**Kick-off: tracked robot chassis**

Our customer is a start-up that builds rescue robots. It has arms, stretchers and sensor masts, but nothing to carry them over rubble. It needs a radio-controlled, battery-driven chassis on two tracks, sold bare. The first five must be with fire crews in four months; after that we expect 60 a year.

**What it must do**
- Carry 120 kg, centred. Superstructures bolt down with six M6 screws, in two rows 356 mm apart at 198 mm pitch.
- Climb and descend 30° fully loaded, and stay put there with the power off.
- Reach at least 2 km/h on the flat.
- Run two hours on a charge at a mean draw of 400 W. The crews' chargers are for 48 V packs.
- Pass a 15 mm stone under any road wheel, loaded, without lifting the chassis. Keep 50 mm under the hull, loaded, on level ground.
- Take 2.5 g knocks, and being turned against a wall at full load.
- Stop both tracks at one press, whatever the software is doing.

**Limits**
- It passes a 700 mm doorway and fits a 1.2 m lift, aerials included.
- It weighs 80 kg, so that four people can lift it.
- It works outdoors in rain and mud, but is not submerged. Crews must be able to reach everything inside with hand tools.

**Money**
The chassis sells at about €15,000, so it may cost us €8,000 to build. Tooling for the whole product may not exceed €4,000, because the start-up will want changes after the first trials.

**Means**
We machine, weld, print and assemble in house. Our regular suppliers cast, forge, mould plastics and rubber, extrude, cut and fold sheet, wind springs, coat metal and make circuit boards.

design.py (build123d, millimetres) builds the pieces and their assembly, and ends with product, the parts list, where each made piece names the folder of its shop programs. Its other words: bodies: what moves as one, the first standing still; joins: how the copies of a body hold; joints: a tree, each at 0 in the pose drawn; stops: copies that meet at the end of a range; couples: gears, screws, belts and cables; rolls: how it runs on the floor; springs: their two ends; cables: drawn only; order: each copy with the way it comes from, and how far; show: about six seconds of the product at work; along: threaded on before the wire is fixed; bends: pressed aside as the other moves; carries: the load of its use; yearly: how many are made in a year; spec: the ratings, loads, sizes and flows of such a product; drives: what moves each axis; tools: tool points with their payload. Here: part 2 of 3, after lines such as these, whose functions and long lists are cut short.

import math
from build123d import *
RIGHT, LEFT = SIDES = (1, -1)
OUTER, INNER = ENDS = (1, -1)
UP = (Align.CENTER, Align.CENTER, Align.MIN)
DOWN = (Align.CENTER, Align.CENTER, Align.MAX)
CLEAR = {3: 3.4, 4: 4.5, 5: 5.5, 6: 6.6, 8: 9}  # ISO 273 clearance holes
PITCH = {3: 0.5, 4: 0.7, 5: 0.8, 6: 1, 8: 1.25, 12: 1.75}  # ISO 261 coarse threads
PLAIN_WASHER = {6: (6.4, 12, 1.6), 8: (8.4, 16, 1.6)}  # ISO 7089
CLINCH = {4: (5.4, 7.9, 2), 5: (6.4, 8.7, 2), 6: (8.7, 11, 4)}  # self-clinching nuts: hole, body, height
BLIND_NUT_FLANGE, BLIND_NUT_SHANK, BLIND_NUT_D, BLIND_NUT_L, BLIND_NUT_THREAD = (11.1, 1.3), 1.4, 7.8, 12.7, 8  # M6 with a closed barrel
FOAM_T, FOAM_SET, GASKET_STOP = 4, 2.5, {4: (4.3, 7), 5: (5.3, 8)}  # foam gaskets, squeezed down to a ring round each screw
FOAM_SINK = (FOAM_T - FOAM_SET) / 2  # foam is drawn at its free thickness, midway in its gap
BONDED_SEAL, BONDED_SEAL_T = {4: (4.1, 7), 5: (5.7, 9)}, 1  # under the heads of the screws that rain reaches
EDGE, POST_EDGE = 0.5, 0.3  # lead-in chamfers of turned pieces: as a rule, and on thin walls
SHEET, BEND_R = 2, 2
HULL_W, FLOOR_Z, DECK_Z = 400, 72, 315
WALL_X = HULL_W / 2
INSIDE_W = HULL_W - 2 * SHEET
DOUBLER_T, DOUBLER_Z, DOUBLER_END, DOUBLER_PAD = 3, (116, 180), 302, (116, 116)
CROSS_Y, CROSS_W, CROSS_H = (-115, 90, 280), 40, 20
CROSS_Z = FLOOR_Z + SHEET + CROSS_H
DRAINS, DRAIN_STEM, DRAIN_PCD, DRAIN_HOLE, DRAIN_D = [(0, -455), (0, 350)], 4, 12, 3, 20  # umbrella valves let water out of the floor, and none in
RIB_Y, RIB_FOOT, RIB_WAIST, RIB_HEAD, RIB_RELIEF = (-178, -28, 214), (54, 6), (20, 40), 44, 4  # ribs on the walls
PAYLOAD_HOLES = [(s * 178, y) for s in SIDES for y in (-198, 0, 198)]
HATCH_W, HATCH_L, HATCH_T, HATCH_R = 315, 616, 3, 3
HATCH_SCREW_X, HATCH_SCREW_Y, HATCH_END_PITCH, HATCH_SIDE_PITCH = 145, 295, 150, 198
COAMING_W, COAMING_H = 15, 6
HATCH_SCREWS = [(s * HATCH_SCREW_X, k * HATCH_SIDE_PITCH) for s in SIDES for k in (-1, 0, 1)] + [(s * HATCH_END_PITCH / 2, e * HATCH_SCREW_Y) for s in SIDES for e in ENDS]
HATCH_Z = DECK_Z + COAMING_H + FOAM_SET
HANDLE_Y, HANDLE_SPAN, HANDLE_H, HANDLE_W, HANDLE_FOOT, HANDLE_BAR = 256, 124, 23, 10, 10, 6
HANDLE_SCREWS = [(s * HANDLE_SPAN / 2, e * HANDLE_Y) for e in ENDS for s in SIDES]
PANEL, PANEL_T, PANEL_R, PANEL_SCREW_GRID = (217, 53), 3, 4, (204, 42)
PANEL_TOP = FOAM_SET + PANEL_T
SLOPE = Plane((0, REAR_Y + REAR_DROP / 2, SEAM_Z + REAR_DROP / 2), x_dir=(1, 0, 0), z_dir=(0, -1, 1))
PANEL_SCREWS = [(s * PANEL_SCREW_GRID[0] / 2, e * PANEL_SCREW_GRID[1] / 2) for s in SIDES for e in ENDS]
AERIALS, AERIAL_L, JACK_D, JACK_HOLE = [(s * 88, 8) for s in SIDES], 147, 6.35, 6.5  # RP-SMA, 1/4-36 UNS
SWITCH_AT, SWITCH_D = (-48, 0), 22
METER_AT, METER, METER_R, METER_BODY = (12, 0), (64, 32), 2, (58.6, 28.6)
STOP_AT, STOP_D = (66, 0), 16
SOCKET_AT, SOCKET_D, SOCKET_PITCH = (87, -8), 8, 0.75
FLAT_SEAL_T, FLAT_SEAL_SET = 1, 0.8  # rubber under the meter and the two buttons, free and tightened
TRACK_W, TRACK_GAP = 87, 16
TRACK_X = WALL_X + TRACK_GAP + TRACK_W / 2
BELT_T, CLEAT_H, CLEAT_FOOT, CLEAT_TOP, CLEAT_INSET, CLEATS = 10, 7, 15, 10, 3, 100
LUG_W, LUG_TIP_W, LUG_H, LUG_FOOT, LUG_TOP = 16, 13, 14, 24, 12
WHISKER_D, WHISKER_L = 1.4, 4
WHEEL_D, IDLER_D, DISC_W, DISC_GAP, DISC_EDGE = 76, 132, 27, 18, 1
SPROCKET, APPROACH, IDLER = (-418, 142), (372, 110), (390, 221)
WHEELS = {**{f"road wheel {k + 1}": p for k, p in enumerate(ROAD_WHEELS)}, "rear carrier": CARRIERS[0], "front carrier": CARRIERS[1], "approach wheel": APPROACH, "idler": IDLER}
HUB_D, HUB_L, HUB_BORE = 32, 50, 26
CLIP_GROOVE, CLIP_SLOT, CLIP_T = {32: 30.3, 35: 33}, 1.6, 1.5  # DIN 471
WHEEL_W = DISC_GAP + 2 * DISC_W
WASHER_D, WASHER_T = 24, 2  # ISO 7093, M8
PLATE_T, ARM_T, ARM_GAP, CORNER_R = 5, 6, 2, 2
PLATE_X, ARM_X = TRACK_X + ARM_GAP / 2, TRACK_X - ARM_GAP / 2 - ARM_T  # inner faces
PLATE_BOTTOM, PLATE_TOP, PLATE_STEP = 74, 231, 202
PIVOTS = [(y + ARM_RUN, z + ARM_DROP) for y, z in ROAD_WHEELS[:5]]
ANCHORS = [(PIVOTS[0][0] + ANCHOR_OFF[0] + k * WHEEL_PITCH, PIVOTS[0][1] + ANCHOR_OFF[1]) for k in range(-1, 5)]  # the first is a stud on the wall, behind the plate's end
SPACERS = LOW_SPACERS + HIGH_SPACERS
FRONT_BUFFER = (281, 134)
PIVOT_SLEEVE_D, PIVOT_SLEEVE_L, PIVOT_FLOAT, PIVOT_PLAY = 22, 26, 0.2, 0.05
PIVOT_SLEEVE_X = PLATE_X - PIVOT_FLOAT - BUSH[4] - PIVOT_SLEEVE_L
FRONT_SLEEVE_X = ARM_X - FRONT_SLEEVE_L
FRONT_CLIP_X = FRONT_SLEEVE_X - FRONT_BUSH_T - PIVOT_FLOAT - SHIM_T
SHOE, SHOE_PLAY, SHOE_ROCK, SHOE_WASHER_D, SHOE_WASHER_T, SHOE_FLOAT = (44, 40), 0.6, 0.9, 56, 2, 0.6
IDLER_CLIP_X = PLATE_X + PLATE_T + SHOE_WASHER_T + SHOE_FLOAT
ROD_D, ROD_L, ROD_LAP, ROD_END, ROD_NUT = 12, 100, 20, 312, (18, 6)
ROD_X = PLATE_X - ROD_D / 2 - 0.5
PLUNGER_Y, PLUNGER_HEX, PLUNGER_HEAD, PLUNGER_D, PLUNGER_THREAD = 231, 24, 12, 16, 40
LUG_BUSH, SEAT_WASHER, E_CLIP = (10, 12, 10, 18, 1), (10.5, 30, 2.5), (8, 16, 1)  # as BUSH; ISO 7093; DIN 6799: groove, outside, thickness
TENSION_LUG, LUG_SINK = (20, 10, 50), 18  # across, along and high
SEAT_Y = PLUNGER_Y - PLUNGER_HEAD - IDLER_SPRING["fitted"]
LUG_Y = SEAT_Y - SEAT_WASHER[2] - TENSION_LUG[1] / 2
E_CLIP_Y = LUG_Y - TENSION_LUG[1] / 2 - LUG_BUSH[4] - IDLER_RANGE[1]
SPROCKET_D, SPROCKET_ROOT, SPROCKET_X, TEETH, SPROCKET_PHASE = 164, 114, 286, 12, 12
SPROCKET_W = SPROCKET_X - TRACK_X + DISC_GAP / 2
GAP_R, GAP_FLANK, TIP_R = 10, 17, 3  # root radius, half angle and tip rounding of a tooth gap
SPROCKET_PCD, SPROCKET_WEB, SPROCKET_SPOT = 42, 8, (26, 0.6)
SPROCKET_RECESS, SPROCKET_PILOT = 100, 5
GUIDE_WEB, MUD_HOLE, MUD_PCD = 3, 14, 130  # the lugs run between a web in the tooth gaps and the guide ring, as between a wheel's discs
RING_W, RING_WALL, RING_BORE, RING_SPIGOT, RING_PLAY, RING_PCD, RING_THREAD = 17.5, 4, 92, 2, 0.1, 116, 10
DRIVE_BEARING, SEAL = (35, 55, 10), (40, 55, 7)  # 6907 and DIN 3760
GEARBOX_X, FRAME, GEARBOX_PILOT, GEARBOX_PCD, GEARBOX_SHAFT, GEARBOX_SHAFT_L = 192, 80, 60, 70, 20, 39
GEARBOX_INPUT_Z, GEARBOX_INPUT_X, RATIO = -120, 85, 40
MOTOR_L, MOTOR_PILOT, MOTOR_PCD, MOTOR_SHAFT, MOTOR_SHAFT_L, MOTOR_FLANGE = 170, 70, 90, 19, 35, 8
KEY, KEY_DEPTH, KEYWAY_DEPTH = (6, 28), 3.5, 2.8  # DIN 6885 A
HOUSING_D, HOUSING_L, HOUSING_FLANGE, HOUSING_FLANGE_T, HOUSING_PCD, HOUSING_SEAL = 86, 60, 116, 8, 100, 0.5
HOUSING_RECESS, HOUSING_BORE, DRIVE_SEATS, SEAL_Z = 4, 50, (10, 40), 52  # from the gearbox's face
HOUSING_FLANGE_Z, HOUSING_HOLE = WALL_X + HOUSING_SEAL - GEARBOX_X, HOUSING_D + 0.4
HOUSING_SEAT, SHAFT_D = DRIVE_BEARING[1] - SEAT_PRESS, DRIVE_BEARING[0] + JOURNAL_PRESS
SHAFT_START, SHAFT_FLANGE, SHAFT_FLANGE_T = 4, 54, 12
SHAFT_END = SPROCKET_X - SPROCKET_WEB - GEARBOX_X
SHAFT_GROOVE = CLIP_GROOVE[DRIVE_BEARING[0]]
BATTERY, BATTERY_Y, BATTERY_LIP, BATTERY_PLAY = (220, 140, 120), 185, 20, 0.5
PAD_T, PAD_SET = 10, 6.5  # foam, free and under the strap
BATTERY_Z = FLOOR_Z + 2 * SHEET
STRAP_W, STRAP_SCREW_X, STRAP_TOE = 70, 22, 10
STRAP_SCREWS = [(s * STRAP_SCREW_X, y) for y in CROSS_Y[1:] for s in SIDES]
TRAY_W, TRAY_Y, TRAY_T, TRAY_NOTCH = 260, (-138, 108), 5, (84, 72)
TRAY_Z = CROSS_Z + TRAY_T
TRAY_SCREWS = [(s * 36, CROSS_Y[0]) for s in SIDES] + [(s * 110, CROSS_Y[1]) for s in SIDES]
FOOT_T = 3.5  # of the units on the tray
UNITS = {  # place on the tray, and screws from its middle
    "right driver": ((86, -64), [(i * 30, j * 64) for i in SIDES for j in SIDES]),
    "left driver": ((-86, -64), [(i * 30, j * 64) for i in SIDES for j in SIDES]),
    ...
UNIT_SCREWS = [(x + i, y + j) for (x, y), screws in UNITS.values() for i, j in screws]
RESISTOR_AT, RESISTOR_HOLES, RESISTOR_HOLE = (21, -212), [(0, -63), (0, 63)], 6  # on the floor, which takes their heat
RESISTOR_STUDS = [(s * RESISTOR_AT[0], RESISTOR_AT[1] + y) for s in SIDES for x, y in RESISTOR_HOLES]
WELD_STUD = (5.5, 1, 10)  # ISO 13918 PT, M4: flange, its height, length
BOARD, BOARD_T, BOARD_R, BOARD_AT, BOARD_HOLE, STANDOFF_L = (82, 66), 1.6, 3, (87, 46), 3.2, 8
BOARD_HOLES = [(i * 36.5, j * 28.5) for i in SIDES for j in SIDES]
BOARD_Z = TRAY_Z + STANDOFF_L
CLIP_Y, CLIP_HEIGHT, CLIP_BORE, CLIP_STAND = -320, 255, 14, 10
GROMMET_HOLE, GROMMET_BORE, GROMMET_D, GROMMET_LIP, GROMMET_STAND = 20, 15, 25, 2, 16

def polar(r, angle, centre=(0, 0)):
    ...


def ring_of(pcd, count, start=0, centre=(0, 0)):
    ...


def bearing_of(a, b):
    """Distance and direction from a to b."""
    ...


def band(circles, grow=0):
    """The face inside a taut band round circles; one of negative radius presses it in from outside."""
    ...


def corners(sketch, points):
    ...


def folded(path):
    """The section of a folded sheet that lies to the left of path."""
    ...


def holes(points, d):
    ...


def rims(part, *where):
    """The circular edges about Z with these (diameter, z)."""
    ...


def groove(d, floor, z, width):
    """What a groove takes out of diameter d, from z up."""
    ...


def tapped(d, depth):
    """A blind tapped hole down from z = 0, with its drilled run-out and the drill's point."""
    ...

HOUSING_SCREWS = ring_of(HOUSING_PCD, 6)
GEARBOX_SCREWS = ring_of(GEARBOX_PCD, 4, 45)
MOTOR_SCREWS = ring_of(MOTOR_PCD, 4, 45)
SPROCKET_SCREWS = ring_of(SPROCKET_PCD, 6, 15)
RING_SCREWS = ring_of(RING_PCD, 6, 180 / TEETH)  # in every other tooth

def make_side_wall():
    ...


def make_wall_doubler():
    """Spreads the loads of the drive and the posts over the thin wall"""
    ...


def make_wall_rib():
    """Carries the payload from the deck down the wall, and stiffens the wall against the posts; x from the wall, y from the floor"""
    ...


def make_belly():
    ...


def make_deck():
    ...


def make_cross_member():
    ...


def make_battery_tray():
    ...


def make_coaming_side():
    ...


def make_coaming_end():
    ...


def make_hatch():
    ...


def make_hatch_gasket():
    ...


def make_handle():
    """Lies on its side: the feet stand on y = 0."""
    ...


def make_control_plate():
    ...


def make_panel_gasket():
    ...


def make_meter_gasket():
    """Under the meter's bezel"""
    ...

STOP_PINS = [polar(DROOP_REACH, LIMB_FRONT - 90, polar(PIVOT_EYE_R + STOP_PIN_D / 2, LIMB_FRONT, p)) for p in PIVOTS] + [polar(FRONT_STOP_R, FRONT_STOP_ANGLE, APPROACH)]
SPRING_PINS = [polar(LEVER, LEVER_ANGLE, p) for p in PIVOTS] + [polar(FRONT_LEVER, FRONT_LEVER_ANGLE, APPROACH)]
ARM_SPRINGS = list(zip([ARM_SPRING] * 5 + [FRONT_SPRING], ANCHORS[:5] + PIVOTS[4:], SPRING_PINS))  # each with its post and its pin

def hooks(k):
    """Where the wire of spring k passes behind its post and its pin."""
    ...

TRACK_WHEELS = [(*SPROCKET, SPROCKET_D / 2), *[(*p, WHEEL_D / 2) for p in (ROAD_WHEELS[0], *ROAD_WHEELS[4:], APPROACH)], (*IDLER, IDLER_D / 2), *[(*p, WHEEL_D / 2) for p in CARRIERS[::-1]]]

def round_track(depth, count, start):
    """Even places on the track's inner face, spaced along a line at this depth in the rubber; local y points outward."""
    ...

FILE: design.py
def make_track():
    """Endless rubber track: cross cleats with vent whiskers outside, one row of drive lugs inside."""
    outside, inside = band(TRACK_WHEELS, BELT_T), band(TRACK_WHEELS)
    loop = inside.faces()[0].outer_wire().length
    lugs = int(TEETH * (loop + math.pi * BELT_T) / (math.pi * (SPROCKET_D + BELT_T)) + 0.5)
    cord = (TEETH * loop - lugs * math.pi * SPROCKET_D) / (2 * math.pi * (lugs - TEETH))  # depth at which the lugs have the sprocket's pitch
    cleat_places = round_track(BELT_T / 2, CLEATS, 186)
    with BuildPart() as cleat:
        for height, width, inset in ((BELT_T - 1, CLEAT_FOOT, 1), (BELT_T + CLEAT_H, CLEAT_TOP, CLEAT_INSET)):
            with BuildSketch(Plane.XZ.offset(-height)):
                Rectangle(width, TRACK_W - 2 * inset)
        loft()
    with BuildPart() as whiskers:
        with BuildSketch(Plane.XZ.offset(-BELT_T - CLEAT_H + 1)):
            with GridLocations(0, TRACK_W - 4 * CLEAT_INSET, 1, 2):
                Rectangle(WHISKER_D, WHISKER_D)
        extrude(amount=-WHISKER_L - 1)
    with BuildPart() as lug:
        for height, length, width in ((1, LUG_FOOT, LUG_W), (-LUG_H, LUG_TOP, LUG_TIP_W)):
            with BuildSketch(Plane.XZ.offset(-height)):
                Rectangle(length, width)
        loft()
    with BuildPart() as track:
        with BuildSketch():
            add(outside)
            add(inside, mode=Mode.SUBTRACT)
        extrude(amount=TRACK_W / 2, both=True)
        with Locations(*cleat_places):
            add(cleat.part)
        with Locations(*[p for p in cleat_places if p.position.Y > BELT_T + CLEAT_H + WHISKER_L]):  # those on the floor lie flat
            add(whiskers.part)
        with Locations(*round_track(cord, lugs, SPROCKET_PHASE + 180)):
            add(lug.part)
    return track.part


# ---------------------------------------------------------------- track drive
def sprocket_teeth():
    root = SPROCKET_ROOT / 2 + GAP_R
    gap = band([(root, 0, GAP_R), (root + 40, 0, GAP_R + 40 * math.sin(math.radians(GAP_FLANK)))])
    with BuildSketch() as teeth:
        Circle(SPROCKET_D / 2)
        with PolarLocations(0, TEETH):
            add(gap, mode=Mode.SUBTRACT)
        fillet([v for v in teeth.vertices() if math.hypot(v.X, v.Y) > SPROCKET_D / 2 - 0.01], TIP_R)
    return teeth.sketch


GUIDE_WEB_Z = DISC_GAP - SPROCKET_W
MUD_HOLES = ring_of(MUD_PCD, TEETH)


def make_sprocket():
    """Its outer face lies on z = 0."""
    teeth, hole = sprocket_teeth(), tapped(5, RING_THREAD)
    with BuildPart() as sprocket:
        extrude(teeth, amount=-SPROCKET_W)
        with BuildSketch(Plane.XY.offset(GUIDE_WEB_Z)):
            Circle(SPROCKET_D / 2)
            add(holes(MUD_HOLES, MUD_HOLE), mode=Mode.SUBTRACT)
        extrude(amount=GUIDE_WEB)
        with Locations((0, 0, -SPROCKET_WEB)):
            Cylinder(SHAFT_FLANGE / 2, SPROCKET_W, align=DOWN, mode=Mode.SUBTRACT)
        with Locations((0, 0, -SPROCKET_WEB - SPROCKET_PILOT)):
            Cylinder(SPROCKET_RECESS / 2, SPROCKET_W, align=DOWN, mode=Mode.SUBTRACT)
        Cylinder(SPROCKET_SPOT[0] / 2, SPROCKET_SPOT[1], align=DOWN, mode=Mode.SUBTRACT)
        with Locations(*SPROCKET_SCREWS):
            Cylinder(CLEAR[6] / 2, SPROCKET_WEB, align=DOWN, mode=Mode.SUBTRACT)
        with Locations(*[Plane((x, y, -SPROCKET_W), z_dir=(0, 0, -1)) for x, y in RING_SCREWS]):
            add(hole, mode=Mode.SUBTRACT)
    return sprocket.part


def make_guide_ring():
    """Lies on the sprocket's inner face at z = 0: it guides the lugs, and carries the inner half of the belt"""
    with BuildPart() as ring:
        Cylinder(SPROCKET_D / 2, RING_W, align=DOWN)
        Cylinder((SPROCKET_RECESS - RING_PLAY) / 2, RING_SPIGOT, align=UP)
        with Locations((0, 0, -RING_WALL)):
            Cylinder(SPROCKET_D / 2 - RING_WALL, RING_W, align=DOWN, mode=Mode.SUBTRACT)
        Hole(RING_BORE / 2)
        chamfer(rims(ring, (SPROCKET_D, 0), (SPROCKET_D, -RING_W)), DISC_EDGE)
        chamfer(rims(ring, (SPROCKET_RECESS - RING_PLAY, RING_SPIGOT)), EDGE)
        with Locations(*RING_SCREWS):
            Hole(CLEAR[5] / 2)
    return ring.part


SHAFT_PILOT_PLAY = 0.05
SHAFT_SHOULDER = DRIVE_SEATS[1] + DRIVE_BEARING[2]


def make_sprocket_shaft():
    """Hollow and keyed for the gearbox's shaft; z from the gearbox's face"""
    with BuildPart() as shaft:
        for d, start in ((SHAFT_D, SHAFT_START), (SEAL[0], SHAFT_SHOULDER), (SHAFT_FLANGE - SHAFT_PILOT_PLAY, SHAFT_END - SHAFT_FLANGE_T)):
            with Locations((0, 0, start)):
                Cylinder(d / 2, SHAFT_END - start, align=UP)
        Hole(GEARBOX_SHAFT / 2)
        chamfer(rims(shaft, (SHAFT_D, SHAFT_START), (GEARBOX_SHAFT, SHAFT_START), (SEAL[0], SHAFT_SHOULDER), (SHAFT_FLANGE - SHAFT_PILOT_PLAY, SHAFT_END)), EDGE)
        with BuildSketch(Plane.XY.offset(DRIVE_SEATS[0])):
            Circle(SHAFT_D / 2)
            Circle(SHAFT_GROOVE / 2, mode=Mode.SUBTRACT)
        extrude(amount=-CLIP_SLOT, mode=Mode.SUBTRACT)
        Box(GEARBOX_SHAFT / 2 + KEYWAY_DEPTH, KEY[0], SHAFT_END, align=(Align.MIN, Align.CENTER, Align.MIN), mode=Mode.SUBTRACT)
        with Locations(*[(x, y, SHAFT_END) for x, y in SPROCKET_SCREWS]):
            Cylinder(6 / 2, SHAFT_FLANGE_T, align=DOWN, mode=Mode.SUBTRACT)  # M6
    return shaft.part


def make_bearing_housing():
    """z from the gearbox's face, whose pilot it takes"""
    with BuildPart() as housing:
        Cylinder(HOUSING_D / 2, HOUSING_L, align=UP)
        with Locations((0, 0, HOUSING_FLANGE_Z)):
            Cylinder(HOUSING_FLANGE / 2, HOUSING_FLANGE_T, align=UP)
        Hole(HOUSING_BORE / 2)
        Cylinder(GEARBOX_PILOT / 2, HOUSING_RECESS, align=UP, mode=Mode.SUBTRACT)
        Cylinder(HOUSING_SEAT / 2, DRIVE_SEATS[0] + DRIVE_BEARING[2], align=UP, mode=Mode.SUBTRACT)
        with Locations((0, 0, DRIVE_SEATS[1])):
            Cylinder(HOUSING_SEAT / 2, HOUSING_L, align=UP, mode=Mode.SUBTRACT)
        chamfer(rims(housing, (HOUSING_D, 0), (HOUSING_D, HOUSING_L), (GEARBOX_PILOT, 0), (HOUSING_SEAT, HOUSING_RECESS), (HOUSING_SEAT, HOUSING_L)), EDGE)
        with Locations(*HOUSING_SCREWS, *GEARBOX_SCREWS):
            Cylinder(CLEAR[6] / 2, HOUSING_L, align=UP, mode=Mode.SUBTRACT)
    return housing.part


def make_housing_gasket():
    with BuildPart() as gasket:
        with BuildSketch():
            Circle(HOUSING_FLANGE / 2)
            add(holes([(0, 0)], HOUSING_HOLE), mode=Mode.SUBTRACT)
            add(holes(HOUSING_SCREWS, CLEAR[6]), mode=Mode.SUBTRACT)
        extrude(amount=HOUSING_SEAL)
    return gasket.part


# ---------------------------------------------------------------- battery strap, tray and board
STRAP_TOP = BATTERY_Z + BATTERY[2] + PAD_SET - CROSS_Z
STRAP_HALF, STRAP_REACH = BATTERY[1] / 2 + BATTERY_PLAY, CROSS_Y[2] - BATTERY_Y + STRAP_TOE
STRAP_PATH = [(-STRAP_REACH, 0), (-STRAP_HALF, 0), (-STRAP_HALF, STRAP_TOP), (STRAP_HALF, STRAP_TOP), (STRAP_HALF, 0), (STRAP_REACH, 0)]
STRAP_HOLES = [(x, y - BATTERY_Y) for x, y in STRAP_SCREWS]


def make_battery_strap():
    section = Plane.YZ * folded(STRAP_PATH)
    with BuildPart() as strap:
        extrude(section, amount=STRAP_W / 2, both=True)
        with BuildSketch():
            add(holes(STRAP_HOLES, CLEAR[6]))  # wide for M5, as they lie across four bends
        extrude(amount=SHEET, mode=Mode.SUBTRACT)
    return strap.part


def make_battery_pad():
    with BuildPart() as pad:
        with BuildSketch():
            RectangleRounded(STRAP_W, BATTERY[1] - 10, 3)
        extrude(amount=PAD_T)
    return pad.part


STANDOFFS = [(BOARD_AT[0] + x, BOARD_AT[1] + y) for x, y in BOARD_HOLES]


def tray_outline():
    with BuildSketch() as outline:
        with Locations((0, TRAY_Y[0])):
            Rectangle(TRAY_W, TRAY_Y[1] - TRAY_Y[0], align=(Align.CENTER, Align.MIN))
        with Locations((0, TRAY_NOTCH[1])):
            Rectangle(TRAY_NOTCH[0], TRAY_W, align=(Align.CENTER, Align.MIN), mode=Mode.SUBTRACT)
        fillet(outline.vertices(), 4)
        add(holes(TRAY_SCREWS, CLEAR[5]), mode=Mode.SUBTRACT)
    return outline.sketch


def make_electronics_tray():
    """Thick enough to be tapped, and to spread the drivers' heat into the hull."""
    outline = tray_outline()
    with BuildPart() as tray:
        with BuildSketch():
            add(outline)
            add(holes(UNIT_SCREWS, 4), mode=Mode.SUBTRACT)  # M4
            add(holes(STANDOFFS, 3), mode=Mode.SUBTRACT)  # M3
        extrude(amount=TRAY_T)
    return tray.part


def make_control_board():
    with BuildPart() as board:
        with BuildSketch():
            RectangleRounded(*BOARD, BOARD_R)
            add(holes(BOARD_HOLES, BOARD_HOLE), mode=Mode.SUBTRACT)
        extrude(amount=BOARD_T)
    return board.part


# ---------------------------------------------------------------- bought: standard parts
CAP_HEAD = {3: (5.5, 2.5), 4: (7, 3), 5: (8.5, 4), 6: (10, 5), 8: (13, 6)}  # ISO 4762: head, key
BUTTON_HEAD = {4: (7.6, 2.2, 2.5), 5: (9.5, 2.75, 3)}  # ISO 7380: head, height, key
HEX_HEAD = (13, 5.3)  # ISO 4017 M8: across flats, height
FLANGE_NUT = (7, 4.6, 10, 0.8)  # M4: across flats, height, flange, its edge


def make_cap_screw(d, length):
    head, key = CAP_HEAD[d]
    with BuildPart() as screw:
        Cylinder(head / 2, d, align=UP)
        Cylinder(d / 2, length, align=DOWN)
        chamfer(rims(screw, (head, d), (d, -length)), d / 14)
        with BuildSketch(Plane.XY.offset(d)):
            RegularPolygon(key / 2, 6, major_radius=False)
        extrude(amount=-0.55 * d, mode=Mode.SUBTRACT)
    return screw.part


def make_button_screw(d, length):
    head, height, key = BUTTON_HEAD[d]
    with BuildPart() as screw:
        with BuildSketch(Plane.XZ):
            with BuildLine():
                Polyline((0.22 * head, height), (0, height), (0, -length), (0.4 * d, -length), (d / 2, 0.5 - length), (d / 2, 0), (head / 2, 0), (head / 2, 0.15 * height))
                RadiusArc((head / 2, 0.15 * height), (0.22 * head, height), -0.6 * head)
            make_face()
        revolve(axis=Axis.Z)
        with BuildSketch(Plane.XY.offset(height)):
            RegularPolygon(key / 2, 6, major_radius=False)
        extrude(amount=-0.6 * height, mode=Mode.SUBTRACT)
    return screw.part


def make_thin_nut(d, flats, height):
    with BuildPart() as nut:
        with BuildSketch():
            RegularPolygon(flats / 2, 6, major_radius=False)
            Circle(d / 2, mode=Mode.SUBTRACT)
        extrude(amount=height)
    return nut.part


def make_flange_nut():
    flats, height, flange, edge = FLANGE_NUT
    hexagon = make_thin_nut(4, flats, height)
    with BuildPart() as nut:
        add(hexagon)
        Cylinder(flange / 2, edge, align=UP)
        with Locations((0, 0, edge)):
            Cone(flange / 2, flats / 2 - 0.1, edge, align=UP)
        Hole(4 / 2)
    return nut.part


def make_hex_screw(d, length):
    with BuildPart() as screw:
        Cylinder(d / 2, length, align=DOWN)
        chamfer(rims(screw, (d, -length)), d / 14)
        with BuildSketch():
            RegularPolygon(HEX_HEAD[0] / 2, 6, major_radius=False)
        extrude(amount=HEX_HEAD[1])
    return screw.part


def make_threaded_rod():
    with BuildPart() as rod:
        Cylinder(ROD_D / 2, ROD_L, align=DOWN)
        chamfer(rims(rod, (ROD_D, -ROD_L)), 0.6)
    return rod.part


def make_weld_stud():
    flange, height, length = WELD_STUD
    with BuildPart() as stud:
        Cylinder(flange / 2, height, align=UP)
        Cylinder(4 / 2, length, align=UP)
    return stud.part


def make_e_clip():
    """DIN 6799, open toward +x."""
    floor, outside, thick = E_CLIP
    with BuildPart() as clip:
        with BuildSketch():
            Circle(outside / 2)
            Circle(floor / 2, mode=Mode.SUBTRACT)
            Rectangle(outside, 0.85 * floor, align=(Align.MIN, Align.CENTER), mode=Mode.SUBTRACT)
        extrude(amount=thick)
    return clip.part


def make_ring(bore, outside, thick):
    with BuildPart() as ring:
        Cylinder(outside / 2, thick, align=UP)
        Hole(bore / 2)
    return ring.part


def make_clinch_nut(d):
    shank, body, height = CLINCH[d]
    with BuildPart() as nut:
        Cylinder(body / 2, height, align=UP)
        Cylinder(shank / 2, 0.9, align=DOWN)
        Hole(d / 2)
    return nut.part


def make_blind_nut():
    shank, (flange, height) = CLINCH[6][0], BLIND_NUT_FLANGE
    with BuildPart() as nut:
        Cylinder(flange / 2, height, align=UP)
        Cylinder(shank / 2, BLIND_NUT_SHANK, align=DOWN)
        with Locations((0, 0, -BLIND_NUT_SHANK)):
            Cylinder(BLIND_NUT_D / 2, BLIND_NUT_L, align=UP)
            Cylinder(6 / 2, BLIND_NUT_THREAD + 2 * PITCH[6], align=UP, mode=Mode.SUBTRACT)
    return nut.part


def make_bonded_seal(d):
    """Steel ring and rubber lip as one, tightened"""
    return make_ring(*BONDED_SEAL[d], BONDED_SEAL_T)


def make_inner_ring(bore, outside, width):
    """A ball bearing is drawn as two rings, without balls, cage and seals"""
    return make_ring(bore, bore + 0.32 * (outside - bore), width)


def make_outer_ring(bore, outside, width):
    return make_ring(bore + 0.32 * (outside - bore) + 0.1, outside, width)


def make_circlip(groove, back, lug):
    """DIN 471, sprung into its groove, with the gap at -y."""
    with BuildPart() as clip:
        with BuildSketch():
            with Locations((0, 0.2 * back)):
                Circle(groove / 2 + 0.8 * back)
            Rectangle(15, groove / 2 + lug, align=(Align.CENTER, Align.MAX))
            Circle(groove / 2 + lug, mode=Mode.INTERSECT)
            Circle(groove / 2, mode=Mode.SUBTRACT)
            Rectangle(5, groove, align=(Align.CENTER, Align.MAX), mode=Mode.SUBTRACT)
            add(holes([(s * 5, -groove / 2 - 2) for s in SIDES], 2.5), mode=Mode.SUBTRACT)
        extrude(amount=CLIP_T)
    return clip.part


def make_flanged_bush(bore, seat, length, flange, thick):
    with BuildPart() as bush:
        Cylinder(seat / 2, length - thick, align=DOWN)
        Cylinder(flange / 2, thick, align=UP)
        Hole(bore / 2)
        chamfer(rims(bush, (seat, thick - length)), EDGE)
    return bush.part


def make_shaft_seal():
    """Its lip faces the dirt at +z."""
    r, outside, width = SEAL[0] / 2, SEAL[1] / 2, SEAL[2]
    with BuildPart() as seal:
        with BuildSketch(Plane.XZ):
            Polygon((r + 1.5, 0), (outside, 0), (outside, width), (outside - 2, width), (outside - 2, 2), (r + 2.5, 2), (r + 2.5, width - 0.5), (r + 1.5, width - 0.5), (r, 5), (r + 1.5, 2), align=None)
        revolve(axis=Axis.Z)
    return seal.part


def make_key(width, length):
    """DIN 6885 A, lying along z on the floor of its keyway at x = 0."""
    with BuildPart() as key:
        with BuildSketch(Plane.YZ):
            SlotOverall(length, width, rotation=90)
        extrude(amount=width)
    return key.part


def make_standoff():
    with BuildPart() as standoff:
        with BuildSketch():
            RegularPolygon(5.5 / 2, 6, major_radius=False)
            Circle(3 / 2, mode=Mode.SUBTRACT)
        extrude(amount=STANDOFF_L)
        Cylinder(5.5 / 2, 2, align=UP)
        Cylinder(3 / 2, TRAY_T, align=DOWN)
    return standoff.part


def make_grommet():
    """The sheet lies from z = 0 down."""
    with BuildPart() as grommet:
        with Locations((0, 0, GROMMET_LIP / 2), (0, 0, -SHEET - GROMMET_LIP / 2)):
            Cylinder(GROMMET_D / 2, GROMMET_LIP)
        fillet(grommet.edges(), 0.4 * GROMMET_LIP)
        Cylinder(GROMMET_HOLE / 2, SHEET, align=DOWN)
        Hole(GROMMET_BORE / 2)
        fillet(rims(grommet, (GROMMET_BORE, GROMMET_LIP), (GROMMET_BORE, -SHEET - GROMMET_LIP)), 0.2 * GROMMET_LIP)
    return grommet.part


def make_drain_valve():
    """The floor lies from z = 0 up: the umbrella lies under its holes, and the barb above it."""
    with BuildPart() as valve:
        with BuildSketch(Plane.XZ):
            Polygon((0, -2), (DRAIN_STEM / 2, -2), (DRAIN_D / 2, -0.5), (DRAIN_D / 2, 0), (DRAIN_STEM / 2, 0), (DRAIN_STEM / 2, SHEET), (DRAIN_STEM / 2 + 0.7, SHEET), (1, SHEET + 4), (0, SHEET + 4), align=None)
        revolve(axis=Axis.Z)
    return valve.part


def make_cable_clip():
    """Its pad lies on z = 0; the leads run along x."""
    with BuildPart() as clip:
        Box(20, 20, 2, align=UP)
        with BuildSketch(Plane.YZ):
            with Locations((0, CLIP_STAND)):
                Circle(CLIP_BORE / 2 + 1.5)
                Circle(CLIP_BORE / 2, mode=Mode.SUBTRACT)
                Rectangle(3, CLIP_BORE, align=(Align.CENTER, Align.MIN), mode=Mode.SUBTRACT)
        extrude(amount=5, both=True)
    return clip.part


# ---------------------------------------------------------------- bought: gearbox and motor
INPUT = Plane((GEARBOX_INPUT_X, 0, GEARBOX_INPUT_Z), x_dir=(0, 1, 0), z_dir=(1, 0, 0))  # the motor's flange, on the gearbox
GEARBOX_KEY = (GEARBOX_SHAFT / 2 - KEY_DEPTH, 0, GEARBOX_SHAFT_L - 3 - KEY[1] / 2)
MOTOR_KEY = (MOTOR_SHAFT / 2 - KEY_DEPTH, 0, 2 + KEY[1] / 2 - MOTOR_SHAFT_L)
OUTPUT_STEPS = [(25, 3, -6), (56, -6, -70), (20, -70, -104), (44, -104, -112)]  # journal, planet carrier, sun shaft and bevel wheel: diameter, from, to
INPUT_STEPS = [(34, -4, -40), (14, -40, -46), (24, -46, -54), (14, -54, -75)]  # coupling, pinion shaft and its thrust collar
ROTOR_STEPS = [(20, -3, 14), (44, 14, 100), (15, 100, 118), (56, 118, 123), (15, 123, 160)]  # journal, magnets, brake disc and the encoder's shaft
MOTOR_PLUGS = {"motor": (-9, 105), "brake": (9, 128), "encoder": (-9, 156)}  # across and along the motor's top
PLUG_H = 12


def steps(rows, play=0.0):
    with BuildPart() as shaft:
        for d, a, b in rows:
            with Locations((0, 0, (a + b) / 2)):
                Cylinder(d / 2 + play, abs(b - a) + 2 * play)
    return shaft.part


def make_gearbox_case():
    rooms = [steps(OUTPUT_STEPS, 0.05), INPUT * steps(INPUT_STEPS, 0.05), INPUT * steps([(MOTOR_PILOT, 0, -4)])]
    with BuildPart() as case:
        Cylinder(FRAME / 2, -GEARBOX_INPUT_Z - FRAME / 2, align=DOWN)
        Cylinder(GEARBOX_PILOT / 2 - 0.02, 3, align=UP)
        with BuildSketch(INPUT):
            RectangleRounded(FRAME, FRAME, 4)
        extrude(amount=-GEARBOX_INPUT_X - FRAME / 2)
        add(rooms, mode=Mode.SUBTRACT)
        with Locations(*GEARBOX_SCREWS, *[INPUT.location * Location(p) for p in MOTOR_SCREWS]):
            Cylinder(6 / 2, 14, align=DOWN, mode=Mode.SUBTRACT)
    return case.part


def make_gearbox_output():
    body, key = steps([(GEARBOX_SHAFT - 0.02, GEARBOX_SHAFT_L, 3), *OUTPUT_STEPS]), Location(GEARBOX_KEY) * make_key(*KEY)
    with BuildPart() as output:
        add(body)
        chamfer(output.edges().sort_by(Axis.Z)[-1], 1)
        add(key, mode=Mode.SUBTRACT)
    return output.part


def make_gearbox_input():
    """z from the motor's flange."""
    body = steps(INPUT_STEPS)
    with BuildPart() as hub:
        add(body)
        Cylinder(MOTOR_SHAFT / 2, MOTOR_SHAFT_L + 1, align=DOWN, mode=Mode.SUBTRACT)
        Box(MOTOR_SHAFT / 2 + KEYWAY_DEPTH, KEY[0], MOTOR_SHAFT_L + 1, align=(Align.MIN, Align.CENTER, Align.MAX), mode=Mode.SUBTRACT)
    return hub.part


def make_motor_stator():
    room = steps(ROTOR_STEPS, 0.05)
    with BuildPart() as stator:
        with BuildSketch():
            RectangleRounded(FRAME, FRAME, 4)
            add(holes(MOTOR_SCREWS, CLEAR[6]), mode=Mode.SUBTRACT)
        extrude(amount=MOTOR_FLANGE)
        with BuildSketch() as body:
            Rectangle(FRAME, FRAME)
            chamfer(body.vertices(), 25)  # clears the screws' heads
        extrude(amount=MOTOR_L)
        Cylinder(MOTOR_PILOT / 2 - 0.02, 3, align=DOWN)
        with Locations(*[(x, FRAME / 2, z) for x, z in MOTOR_PLUGS.values()]):
            Box(14, 2 * PLUG_H, 14)
        add(room, mode=Mode.SUBTRACT)
    return stator.part


def make_motor_rotor():
    body, key = steps([(MOTOR_SHAFT - 0.02, -MOTOR_SHAFT_L, -3), *ROTOR_STEPS]), Location(MOTOR_KEY) * make_key(*KEY)
    with BuildPart() as rotor:
        add(body)
        chamfer(rotor.edges().sort_by(Axis.Z)[0], 1)
        add(key, mode=Mode.SUBTRACT)
    return rotor.part


# ---------------------------------------------------------------- bought: electrical units
CASES = {  # foot and case (x, y), height, and the terminals and plugs on top
    "driver": ((84, 140), (84, 116), 34, {"plus": (-12, 44), "minus": (12, 44), "motor": (20, -42), "encoder": (-20, -42), "bus": (28, 14), "resistor": (0, -42)}),
    "receiver": ((54, 28), (36, 28), 14, {"channels": (0, 6), "right aerial": (11, -6), "left aerial": (-11, -6)}),
    "contactor": ((40, 66), (40, 44), 50, {"in": (0, 13), "out": (0, -13), "coil": (13, 0), "auxiliary": (-13, 0)}),
    "fuse holder": ((78, 26), (58, 26), 22, {"in": (20, 0), "out": (-4, 0), "auxiliary": (-21, 0)}),
    "bus bar": ((78, 22), (58, 22), 14, {"battery": (0, 0), "right": (20, 0), "left": (-20, 0)}),
    "converter": ((80, 60), (60, 60), 28, {"plus": (-18, -18), "minus": (0, -18), "out": (18, 18)}),
    "precharge module": ((54, 24), (36, 24), 22, {"in": (12, 0), "out": (0, 0), "coil": (-12, 0)}),
    "charging diode": ((54, 24), (36, 24), 14, {"in": (-10, 0), "out": (10, 0)}),
    "brake resistor": ((40, 140), (40, 112), 16, {"lead": (0, 44)}),
}
TERMINAL_H = 8
BATTERY_PLUGS = {"plus": (70, -50), "minus": (-55, -50), "charge": (-90, -50)}


def make_unit(kind, screws, hole=CLEAR[4]):
    """A potted or cased unit, screwed down by its foot."""
    foot, case, height, terminals = CASES[kind]
    with BuildPart() as unit:
        with BuildSketch():
            RectangleRounded(*foot, 3)
            add(holes(screws, hole), mode=Mode.SUBTRACT)
        extrude(amount=FOOT_T)
        with BuildSketch():
            RectangleRounded(*case, 3)
        extrude(amount=height)
        with Locations(*[(x, y, height) for x, y in terminals.values()]):
            Box(11, 11, TERMINAL_H, align=UP)
    return unit.part


def make_battery():
    with BuildPart() as pack:
        Box(*BATTERY, align=UP)
        fillet(pack.edges(), 3)
        with Locations(*[(x, y, BATTERY[2]) for x, y in BATTERY_PLUGS.values()]):
            Box(16, 16, TERMINAL_H, align=UP)
    return pack.part


# ---------------------------------------------------------------- bought: on the control plate, whose face is z = 0
SWITCH_DEEP, STOP_DEEP, METER_DEEP, SOCKET_DEEP, JACK_DEEP = 38, 30, 14, 16, 14
GUARD, GUARD_Z, GUARD_TOP, COVER_H, JACK_NUT = (32, 34), 6, 18, 6, 2
GUARD_LIP, COLLAR_D, COLLAR_T, STOP_FLANGE = (24, 3, 4), 31, 1.5, 22
SWITCH_BUTTON, SWITCH_TRAVEL, STOP_STEM, STOP_TRAVEL, STOP_HEAD, STOP_FLUTES = 22, 3, 18, 4, 20, 8
SOCKET_WELL, SOCKET_PIN = 5.7, 2.5


def make_switch_body():
    with BuildPart() as body:
        Cylinder(SWITCH_D / 2, GUARD_Z, align=UP)
        with Locations((0, 0, GUARD_Z)):
            Cylinder(15, GUARD_Z - FLAT_SEAL_SET - COLLAR_T, align=DOWN)
            Box(*GUARD, GUARD_TOP - GUARD_Z, align=UP)
        with Locations(*[(0, e * (GUARD[1] + GUARD_LIP[1]) / 2, GUARD_TOP - 2) for e in ENDS]):  # for the cover's hinge and its catch
            Box(*GUARD_LIP, align=DOWN)
        with Locations((0, 0, GUARD_Z + 2)):
            Box(GUARD[0] - 4, GUARD[1] - 4, GUARD_TOP, align=UP, mode=Mode.SUBTRACT)
        with Locations((0, 0, GUARD_Z - SWITCH_TRAVEL)):
            Cylinder(SWITCH_BUTTON / 2 + 0.05, GUARD_TOP, align=UP, mode=Mode.SUBTRACT)
        Cylinder(SWITCH_D / 2, 14, align=DOWN)
        Cylinder(SWITCH_D / 2 - 1.5, SWITCH_DEEP, align=DOWN)
    return body.part

def make_switch_button():
    with BuildPart() as button:
        with Locations((0, 0, GUARD_Z)):
            Cylinder(SWITCH_BUTTON / 2, GUARD_TOP + 2 - GUARD_Z, align=UP)
        fillet(button.edges().sort_by(Axis.Z)[-1], 1.5)
    return button.part


def make_switch_cover():
    with BuildPart() as cover:
        with Locations((0, 0, GUARD_TOP)):
            Box(*GUARD, COVER_H, align=UP)
            fillet(cover.edges().filter_by(Axis.X).group_by(Axis.Z)[-1], 3)
            Box(GUARD[0] - 3, GUARD[1] - 4, COVER_H - 2, align=UP, mode=Mode.SUBTRACT)
        with Locations((0, -(GUARD[1] + GUARD_LIP[1]) / 2, GUARD_TOP)):  # the thumb's tab
            Box(GUARD_LIP[0] / 2, GUARD_LIP[1], 2, align=UP)
    return cover.part


def make_stop_body():
    with BuildPart() as body:
        with Locations((0, 0, FLAT_SEAL_SET)):
            Cylinder(STOP_FLANGE / 2, 2, align=UP)
            Cylinder(10, 9, align=UP)
        Cylinder(STOP_D / 2, 1, align=UP)
        with Locations((0, 0, 2)):
            Cylinder(STOP_STEM / 2 + 0.05, 11, align=UP, mode=Mode.SUBTRACT)
        Cylinder(STOP_D / 2, 12, align=DOWN)
        Cylinder(STOP_D / 2 - 1, STOP_DEEP, align=DOWN)
    return body.part


def make_stop_head():
    neck = groove(STOP_STEM, STOP_STEM - 3, 18, 2)
    with BuildPart() as head:
        with Locations((0, 0, 2 + STOP_TRAVEL)):
            Cylinder(STOP_STEM / 2, 14, align=UP)
        with Locations((0, 0, 20)):
            Cylinder(STOP_HEAD / 2, 7, align=UP)
        fillet(head.edges().sort_by(Axis.Z)[-1], 2.5)
        add(neck, mode=Mode.SUBTRACT)
        with Locations((0, 0, 20)), PolarLocations(STOP_HEAD / 2 + 1.5, STOP_FLUTES):  # a grip for the twist that frees it
            Cylinder(2.3, 7, align=UP, mode=Mode.SUBTRACT)
    return head.part


METER_WINDOW, METER_GLASS, METER_GLASS_Z = (44, 13), (48, 17, 1), 2.5


def make_meter():
    with BuildPart() as meter:
        with BuildSketch(Plane.XY.offset(FLAT_SEAL_SET)):
            RectangleRounded(*METER, METER_R)
        extrude(amount=3 - FLAT_SEAL_SET)
        with Locations((0, 0, 3)):
            Box(*METER_WINDOW, 1, align=DOWN, mode=Mode.SUBTRACT)
        with Locations((0, 0, METER_GLASS_Z)):
            Box(*METER_GLASS, align=DOWN, mode=Mode.SUBTRACT)
        with Locations((13, -10.5, 3)):
            Cylinder(2.5, 1, align=UP)
        with Locations((0, 0, FLAT_SEAL_SET)):
            Box(*METER_BODY, METER_DEEP + FLAT_SEAL_SET, align=DOWN)
    return meter.part


def make_meter_glass():
    with BuildPart() as glass:
        with Locations((0, 0, METER_GLASS_Z)):
            Box(*METER_GLASS, align=DOWN)
    return glass.part


def make_meter_clamp():
    with BuildPart() as clamp:
        with BuildSketch(Plane.XY.offset(-PANEL_T)):
            Rectangle(METER_BODY[0] + 4, METER_BODY[1] + 4)
            Rectangle(*METER_BODY, mode=Mode.SUBTRACT)
        extrude(amount=-6)
    return clamp.part


def make_charging_socket():
    """Screwed in from behind, flush with the plate."""
    with BuildPart() as socket:
        Cylinder(SOCKET_D / 2, PANEL_T, align=DOWN)
        with BuildSketch(Plane.XY.offset(-PANEL_T)):
            RegularPolygon(5, 6, major_radius=False)
        extrude(amount=PANEL_T - SOCKET_DEEP)
        Cylinder(SOCKET_WELL / 2, 10, align=DOWN, mode=Mode.SUBTRACT)
        with Locations((0, 0, -2)):
            Cylinder(SOCKET_PIN / 2, 8, align=DOWN)
    return socket.part


def make_socket_plug():
    """Keeps rain and mud out of the charging socket."""
    with BuildPart() as plug:
        Cylinder(SOCKET_D / 2, 1.2, align=UP)
        fillet(plug.edges().sort_by(Axis.Z)[-1], 0.6)
        Cylinder(SOCKET_WELL / 2 + 0.05, 6, align=DOWN)
        with Locations((0, 0, -1)):
            Cylinder(SOCKET_PIN / 2 + 0.2, 5, align=DOWN, mode=Mode.SUBTRACT)
    return plug.part


def make_aerial_jack():
    with BuildPart() as jack:
        with Locations((0, 0, -PANEL_T)):
            Cylinder(JACK_D / 2, PANEL_T + 8, align=UP)
        with BuildSketch(Plane.XY.offset(-PANEL_T)):
            RegularPolygon(4, 6, major_radius=False)
        extrude(amount=-2)
        Cylinder(2.5, JACK_DEEP, align=DOWN)
    return jack.part


def make_aerial():
    with BuildPart() as aerial:
        with BuildSketch(Plane.XZ) as profile:
            Polygon((JACK_D / 2, 0), (4.5, 0), (4.5, 8), (5.5, 9), (5.5, 20), (7.2, 42), (6, AERIAL_L), (0, AERIAL_L), (0, 7), (JACK_D / 2, 7), align=None)
            fillet(corners(profile, [(6, AERIAL_L)]), 4)
        revolve(axis=Axis.Z)
    return aerial.part


# ---------------------------------------------------------------- places
def at(side, x, point, way=OUTER, turn=0):
    """On that side, x from the middle, at point (y, z): local z points outward or inward, local x at this angle above forward."""
    return Plane((side * x, *point), x_dir=(0, *polar(1, turn)), z_dir=(side * way, 0, 0)).location


def flat(side, x, thick, point=(0, 0)):
    """A flat piece, the same on both sides, with its inner face x from the middle."""
    return at(RIGHT, x if side == RIGHT else -x - thick, point)


def on_slope(point, height, way=OUTER):
    return SLOPE.location * Location((*point, height), (0 if way == OUTER else 180, 0, 0))


def on_motor(side, point=(0, 0, 0), turn=0):
    return Plane((side * (GEARBOX_X + GEARBOX_INPUT_Z), SPROCKET[0] + GEARBOX_INPUT_X, SPROCKET[1]), x_dir=(-1, 0, 0), z_dir=(0, 1, 0)).location * Location(point, turn)


def on_shaft(side, z, point=(0, 0), turn=0):
    return at(side, GEARBOX_X + z, SPROCKET, turn=SPROCKET_PHASE) * Location(point, turn)


def spring_place(side, k):
    start, end = hooks(k)
    way = bearing_of(start, end)[1]
    return Plane((side * ARM_SPRINGS[k][0]["x"], *start), x_dir=(0, *polar(1, way + 90)), z_dir=(0, *polar(1, way))).location


def on_rod(side, y, way=1):
    """On the tensioner's axis; local z points forward, or back."""
    return Plane((side * ROD_X, y, IDLER[1]), x_dir=(0, 0, -1), z_dir=(0, way, 0)).location


def each(points):
    """Side, number and point, for both sides."""
    return [(s, k, p) for s in SIDES for k, p in enumerate(points)]


def wheel_ends(x, way=OUTER, which=WHEELS, ends=ENDS):
    """At the ends of the wheels' axles, x from the track's middle."""
    return {(s, w, e): at(s, TRACK_X + e * x, WHEELS[w], e * way) for s in SIDES for w in which for e in ends}


def pair(place):
    return {(s,): place(s) for s in SIDES}


def listed(places):
    return {(k,): place for k, place in enumerate(places)}


def on_tray(name):
    return Location((*UNITS[name][0], TRAY_Z))


HOME = {(): Location()}
PLATE_FACE, DOUBLER_FACE = PLATE_X + PLATE_T, WALL_X - SHEET - DOUBLER_T
SMALL_WHEELS = [w for w in WHEELS if w != "idler"]
RING_Z = SPROCKET_X - SPROCKET_W - GEARBOX_X
PLACES = {  # piece: {key: place}; keys of pieces placed by side begin with the side
    "Belly": HOME,
    "Deck": HOME,
    "Side wall": pair(lambda s: flat(s, WALL_X - SHEET, SHEET)),
    "Wall doubler": pair(lambda s: flat(s, DOUBLER_FACE, DOUBLER_T)),
    "Wall rib": {(s, k): Plane((s * INSIDE_W / 2, y - s * SHEET / 2, FLOOR_Z + SHEET), x_dir=(-s, 0, 0), z_dir=(0, s, 0)).location for s, k, y in each(RIB_Y)},
    "Cross member": listed(Location((0, y, FLOOR_Z + SHEET)) for y in CROSS_Y),
    "Battery tray": {(): Location((0, BATTERY_Y, FLOOR_Z + SHEET))},
    "Coaming side": pair(lambda s: Location((s * HATCH_SCREW_X, 0, DECK_Z), 90)),
    "Coaming end": listed(Location((0, e * HATCH_SCREW_Y, DECK_Z)) for e in ENDS),
    "Payload nut": listed(Location((x, y, DECK_Z - SHEET), (180, 0, 0)) for x, y in PAYLOAD_HOLES),
    "Panel nut": listed(on_slope(p, -SHEET, INNER) for p in PANEL_SCREWS),
    "Floor nut": {(CROSS_Y.index(y), x): Location((x, y, CROSS_Z - SHEET), (180, 0, 0)) for x, y in TRAY_SCREWS + STRAP_SCREWS},
    "Resistor stud": listed(Location((x, y, FLOOR_Z + SHEET)) for x, y in RESISTOR_STUDS),
    "Drain valve": listed(Location((x, y, FLOOR_Z)) for x, y in DRAINS),
    "Hatch gasket": {(): Location((0, 0, DECK_Z + COAMING_H - FOAM_SINK))},
    "Hatch": {(): Location((0, 0, HATCH_Z))},
    "Hatch gasket stop": listed(Location((x, y, DECK_Z + COAMING_H)) for x, y in HATCH_SCREWS),
    "Hatch screw seal": {**{("hatch", p): Location((*p, HATCH_Z + HATCH_T)) for p in HATCH_SCREWS}, **{("handle", p): Location((*p, HATCH_Z - BONDED_SEAL_T)) for p in HANDLE_SCREWS}},
    "Hatch screw with nylon patch": listed(Location((x, y, HATCH_Z + HATCH_T + BONDED_SEAL_T)) for x, y in HATCH_SCREWS),
    "Handle": listed(Location((0, e * HANDLE_Y, HATCH_Z + HATCH_T), (90, 0, 0)) for e in ENDS),
    "Handle screw with thread lock": listed(Location((x, y, HATCH_Z - BONDED_SEAL_T), (180, 0, 0)) for x, y in HANDLE_SCREWS),
    "Panel gasket": {(): on_slope((0, 0), -FOAM_SINK)},
    "Panel gasket stop": listed(on_slope(p, 0) for p in PANEL_SCREWS),
    "Control plate": {(): on_slope((0, 0), FOAM_SET)},
    "Panel screw seal": listed(on_slope(p, PANEL_TOP) for p in PANEL_SCREWS),
    "Panel screw with nylon patch": listed(on_slope(p, PANEL_TOP + BONDED_SEAL_T) for p in PANEL_SCREWS),
    **{f"Main switch {part}": {(): on_slope(SWITCH_AT, PANEL_TOP)} for part in ("body", "button", "cover")},
    "Main switch collar": {(): on_slope(SWITCH_AT, PANEL_TOP + FLAT_SEAL_SET)},
    **{name: {(): on_slope(p, PANEL_TOP - (FLAT_SEAL_T - FLAT_SEAL_SET) / 2)} for name, p in (("Main switch seal", SWITCH_AT), ("Emergency stop seal", STOP_AT), ("Meter gasket", METER_AT))},
    "Main switch nut": {(): on_slope(SWITCH_AT, FOAM_SET, INNER)},
    **{f"Emergency stop {part}": {(): on_slope(STOP_AT, PANEL_TOP)} for part in ("body", "button")},
    "Emergency stop nut": {(): on_slope(STOP_AT, FOAM_SET, INNER)},
    **{name: {(): on_slope(METER_AT, PANEL_TOP)} for name in ("Charge meter", "Meter display", "Meter clamp")},
    **{name: {(): on_slope(SOCKET_AT, PANEL_TOP)} for name in ("Charging socket", "Socket plug")},
    **{name: listed(on_slope(p, PANEL_TOP + h) for p in AERIALS) for name, h in (("Aerial jack", 0), ("Jack nut", 0), ("Aerial", JACK_NUT))},
    "Side plate": pair(lambda s: flat(s, PLATE_X, PLATE_T)),
    "Spacer": {(s, k): at(s, WALL_X, p) for s, k, p in each(SPACERS)},
    "Anchor post": {(s, k): at(s, WALL_X, p) for s, k, p in each(ANCHORS[1:])},
    "Anchor stud": pair(lambda s: at(s, WALL_X, ANCHORS[0])),
    "Pivot post": {(s, k): at(s, WALL_X, p) for s, k, p in each(PIVOTS)},
    "Buffer": {(s, k): at(s, ARM_X, p) for s, k, p in each(ANCHORS[1:] + [FRONT_BUFFER])},
    "Buffer stub": pair(lambda s: at(s, PLATE_X, FRONT_BUFFER, INNER)),
    "Stub screw with thread lock": pair(lambda s: at(s, PLATE_FACE, FRONT_BUFFER)),
    "Post washer": {(s, k): at(s, PLATE_FACE, p) for s, k, p in each(ANCHORS[1:])},
    "Post screw with thread lock": {(s, k): at(s, PLATE_FACE + (PLAIN_WASHER[8][2] if p in ANCHORS else 0), p) for s, k, p in each(ANCHORS[1:] + SPACERS)},
    "Pivot screw with thread lock": {(s, k): at(s, PLATE_FACE, p) for s, k, p in each(PIVOTS)},
    "Arm": {(s, k): flat(s, ARM_X, ARM_T, p) for s, k, p in each(PIVOTS)},
    "Pivot sleeve": {(s, k): at(s, PIVOT_SLEEVE_X, p) for s, k, p in each(PIVOTS)},
    "Pivot bush": {(s, k, e): at(s, PIVOT_SLEEVE_X + (e == OUTER) * PIVOT_SLEEVE_L, p, e) for s, k, p in each(PIVOTS) for e in ENDS},
    "Spring pin": {(s, k): at(s, ARM_X, p) for s, k, p in each(SPRING_PINS[:5])},
    "Arm spring": {(s, k): spring_place(s, k) for s, k, p in each(PIVOTS)},
    "Stop pin": {(s, k): at(s, PLATE_X, p) for s, k, p in each(STOP_PINS)},
    "Front arm": pair(lambda s: flat(s, ARM_X, ARM_T, APPROACH)),
    "Front arm sleeve": pair(lambda s: at(s, FRONT_SLEEVE_X, APPROACH)),
    "Front arm bush": {(s, e): at(s, ARM_X + ARM_T if e == OUTER else FRONT_SLEEVE_X, APPROACH, e) for s in SIDES for e in ENDS},
    "Front spring pin": pair(lambda s: at(s, ARM_X, SPRING_PINS[5])),
    "Front spring": pair(lambda s: spring_place(s, 5)),
    "Front arm shim": pair(lambda s: at(s, FRONT_CLIP_X, APPROACH)),
    "Front arm circlip": pair(lambda s: at(s, FRONT_CLIP_X, APPROACH, INNER, 90 - 90 * s)),
    "Idler slide": pair(lambda s: flat(s, ARM_X, ARM_T, IDLER)),
    "Idler shoe": pair(lambda s: flat(s, PLATE_X, PLATE_T, IDLER)),
    "Shoe washer": {(s, e): at(s, PLATE_FACE + SHOE_FLOAT if e == OUTER else PLATE_X, IDLER, e) for s in SIDES for e in ENDS},
    "Idler circlip": pair(lambda s: at(s, IDLER_CLIP_X, IDLER, OUTER, 90 + 90 * s)),
    "Tension lug": pair(lambda s: Location((s * ROD_X, LUG_Y, PLATE_STEP - LUG_SINK))),
    "Lug bush": pair(lambda s: on_rod(s, LUG_Y - TENSION_LUG[1] / 2, -1)),
    "Spring seat": pair(lambda s: on_rod(s, SEAT_Y, -1)),
    "Idler spring": pair(lambda s: on_rod(s, SEAT_Y)),
    "Plunger": pair(lambda s: on_rod(s, PLUNGER_Y)),
    "Plunger clip": pair(lambda s: on_rod(s, E_CLIP_Y, -1)),
    "Tension nut": pair(lambda s: on_rod(s, PLUNGER_Y)),
    "Tension rod": pair(lambda s: on_rod(s, ROD_END)),
    "Wheel hub": {(s, w): at(s, TRACK_X, WHEELS[w]) for s in SIDES for w in list(WHEELS)[:-2]},
    "Approach hub": {(s, "approach wheel"): at(s, TRACK_X, APPROACH, INNER) for s in SIDES},
    "Idler hub": {(s, "idler"): at(s, TRACK_X, IDLER) for s in SIDES},
    "Wheel bearing outer ring": wheel_ends(HUB_L / 2, INNER),
    "Wheel bearing inner ring": wheel_ends(HUB_L / 2, INNER),
    "Axle": {(s, w): at(s, TRACK_X, p) for s in SIDES for w, p in WHEELS.items()},
    "Disc sleeve": wheel_ends(HUB_L / 2),
    "Wheel disc": wheel_ends(WHEEL_W / 2, which=SMALL_WHEELS),
    "Idler disc": wheel_ends(WHEEL_W / 2, which=["idler"]),
    "Wheel washer": wheel_ends(WHEEL_W / 2),
    "Wheel screw with thread lock": wheel_ends(WHEEL_W / 2 + WASHER_T, ends=[OUTER]),
    "Axle screw with thread lock": wheel_ends(WHEEL_W / 2 + WASHER_T, ends=[INNER]),
    "Track": pair(lambda s: at(RIGHT, s * TRACK_X, (0, 0))),
    "Housing gasket": pair(lambda s: at(s, WALL_X, SPROCKET)),
    "Bearing housing": pair(lambda s: at(s, GEARBOX_X, SPROCKET)),
    "Housing screw with thread lock": {(s, k): at(s, WALL_X + HOUSING_SEAL + HOUSING_FLANGE_T, p) for s, k, p in each(ring_of(HOUSING_PCD, 6, centre=SPROCKET))},
    "Housing nut": {(s, k): at(s, DOUBLER_FACE, p, INNER) for s, k, p in each(ring_of(HOUSING_PCD, 6, centre=SPROCKET))},
    **{f"Drive bearing {ring} ring": {(s, k): on_shaft(s, z) for s, k, z in each(DRIVE_SEATS)} for ring in ("outer", "inner")},
    "Shaft seal": pair(lambda s: on_shaft(s, SEAL_Z)),
    "Shaft circlip": pair(lambda s: on_shaft(s, DRIVE_SEATS[0] - CLIP_T)),
    "Sprocket shaft": pair(lambda s: on_shaft(s, 0)),
    "Sprocket": pair(lambda s: on_shaft(s, SPROCKET_X - GEARBOX_X)),
    "Sprocket washer": {(s, k): on_shaft(s, SPROCKET_X - GEARBOX_X, p) for s, k, p in each(SPROCKET_SCREWS)},
    "Sprocket screw with thread lock": {(s, k): on_shaft(s, SPROCKET_X - GEARBOX_X + PLAIN_WASHER[6][2], p) for s, k, p in each(SPROCKET_SCREWS)},
    "Guide ring": pair(lambda s: on_shaft(s, RING_Z)),
    "Ring screw with thread lock": {(s, k): on_shaft(s, RING_Z - RING_WALL, p) * Rot(180, 0, 0) for s, k, p in each(RING_SCREWS)},
    "Gearbox case": pair(lambda s: at(s, GEARBOX_X, SPROCKET)),
    "Gearbox output": pair(lambda s: on_shaft(s, 0)),
    "Gearbox input": pair(on_motor),
    "Gearbox screw with thread lock": {(s, k): at(s, GEARBOX_X + HOUSING_L, p) for s, k, p in each(ring_of(GEARBOX_PCD, 4, 45, SPROCKET))},
    "Shaft key": {**{(s, "gearbox"): on_shaft(s, 0, GEARBOX_KEY) for s in SIDES}, **{(s, "motor"): on_motor(s, MOTOR_KEY) for s in SIDES}},
    "Motor stator": pair(on_motor),
    "Motor rotor": pair(on_motor),
    "Motor screw with thread lock": {(s, k): on_motor(s, (*p, MOTOR_FLANGE)) for s, k, p in each(MOTOR_SCREWS)},
    "Brake resistor": pair(lambda s: Location((s * RESISTOR_AT[0], RESISTOR_AT[1], FLOOR_Z + SHEET))),
    "Resistor nut with thread lock": listed(Location((x, y, FLOOR_Z + SHEET + FOOT_T)) for x, y in RESISTOR_STUDS),
    "Battery": {(): Location((0, BATTERY_Y, BATTERY_Z))},
    "Battery pad": {(): Location((0, BATTERY_Y, BATTERY_Z + BATTERY[2] - (PAD_T - PAD_SET) / 2))},
    "Battery strap": {(): Location((0, BATTERY_Y, CROSS_Z))},
    "Strap screw with thread lock": listed(Location((x, y, CROSS_Z + SHEET)) for x, y in STRAP_SCREWS),
    "Electronics tray": {(): Location((0, 0, CROSS_Z))},
    "Tray screw with thread lock": listed(Location((x, y, TRAY_Z)) for x, y in TRAY_SCREWS),
    "Servo driver": {(RIGHT,): on_tray("right driver"), (LEFT,): on_tray("left driver")},
    **{name.capitalize(): {(): on_tray(name)} for name in UNITS if "driver" not in name},
    "Unit screw with nylon patch": listed(Location((x, y, TRAY_Z + FOOT_T)) for x, y in UNIT_SCREWS),
    "Standoff": listed(Location((x, y, TRAY_Z)) for x, y in STANDOFFS),
    "Control board": {(): Location((*BOARD_AT, BOARD_Z))},
    "Board screw with nylon patch": listed(Location((x, y, BOARD_Z + BOARD_T)) for x, y in STANDOFFS),
    "Cable clip": pair(lambda s: at(s, WALL_X - SHEET, (CLIP_Y, CLIP_HEIGHT), INNER)),
    "Grommet": pair(lambda s: Location((s * (INSIDE_W / 2 - GROMMET_STAND), RIB_Y[0] - SHEET / 2, CLIP_HEIGHT), (90, 0, 0))),
}


def placed(piece, shape):
    return [place * shape for place in PLACES[piece].values()]


def all_of(pieces, *key):
    """The copies of a piece, or of several, whose keys begin so."""
    return [f"{piece}-{n + 1}" for piece in ([pieces] if isinstance(pieces, str) else pieces) for n, k in enumerate(PLACES[piece]) if k[: len(key)] == key]


def one(pieces, *key):
    return all_of(pieces, *key)[0]


if __name__ == "__main__":
    assembly = Compound(children=[
        *placed("Belly", make_belly()),  # Belly
        *placed("Deck", make_deck()),  # Deck
        *placed("Side wall", make_side_wall()),  # Side wall
        *placed("Wall doubler", make_wall_doubler()),  # Wall doubler
        *placed("Wall rib", make_wall_rib()),  # Wall rib
        *placed("Cross member", make_cross_member()),  # Cross member
        *placed("Battery tray", make_battery_tray()),  # Battery tray
        *placed("Coaming side", make_coaming_side()),  # Coaming side
        *placed("Coaming end", make_coaming_end()),  # Coaming end
        *placed("Payload nut", make_blind_nut()),  # Payload nut
        *placed("Panel nut", make_clinch_nut(4)),  # Panel nut
        *placed("Floor nut", make_clinch_nut(5)),  # Floor nut
        *placed("Resistor stud", make_weld_stud()),  # Resistor stud
        *placed("Drain valve", make_drain_valve()),  # Drain valve
        *placed("Hatch gasket", make_hatch_gasket()),  # Hatch gasket
        *placed("Hatch", make_hatch()),  # Hatch
        *placed("Hatch gasket stop", make_ring(*GASKET_STOP[5], FOAM_SET)),  # Hatch gasket stop
        *placed("Hatch screw seal", make_bonded_seal(5)),  # Hatch screw seal
        *placed("Hatch screw with nylon patch", make_button_screw(5, 12)),  # Hatch screw with nylon patch
        *placed("Handle", make_handle()),  # Handle
        *placed("Handle screw with thread lock", make_button_screw(5, 12)),  # Handle screw with thread lock
        *placed("Panel gasket", make_panel_gasket()),  # Panel gasket
        *placed("Panel gasket stop", make_ring(*GASKET_STOP[4], FOAM_SET)),  # Panel gasket stop
        *placed("Control plate", make_control_plate()),  # Control plate
        *placed("Panel screw seal", make_bonded_seal(4)),  # Panel screw seal
        *placed("Panel screw with nylon patch", make_button_screw(4, 12)),  # Panel screw with nylon patch
        *placed("Main switch body", make_switch_body()),  # Main switch body
        *placed("Main switch button", make_switch_button()),  # Main switch button
        *placed("Main switch cover", make_switch_cover()),  # Main switch cover
        *placed("Main switch collar", make_ring(SWITCH_D, COLLAR_D, COLLAR_T)),  # Main switch collar
        *placed("Main switch seal", make_ring(SWITCH_D, COLLAR_D - 1, FLAT_SEAL_T)),  # Main switch seal
        *placed("Main switch nut", make_thin_nut(SWITCH_D, 26, 4)),  # Main switch nut
        *placed("Emergency stop body", make_stop_body()),  # Emergency stop body
        *placed("Emergency stop button", make_stop_head()),  # Emergency stop button
        *placed("Emergency stop seal", make_ring(STOP_D, STOP_FLANGE, FLAT_SEAL_T)),  # Emergency stop seal
        *placed("Emergency stop nut", make_thin_nut(STOP_D, 19, 3)),  # Emergency stop nut
        *placed("Meter gasket", make_meter_gasket()),  # Meter gasket
        *placed("Charge meter", make_meter()),  # Charge meter
        *placed("Meter display", make_meter_glass()),  # Meter display
        *placed("Meter clamp", make_meter_clamp()),  # Meter clamp
        *placed("Charging socket", make_charging_socket()),  # Charging socket
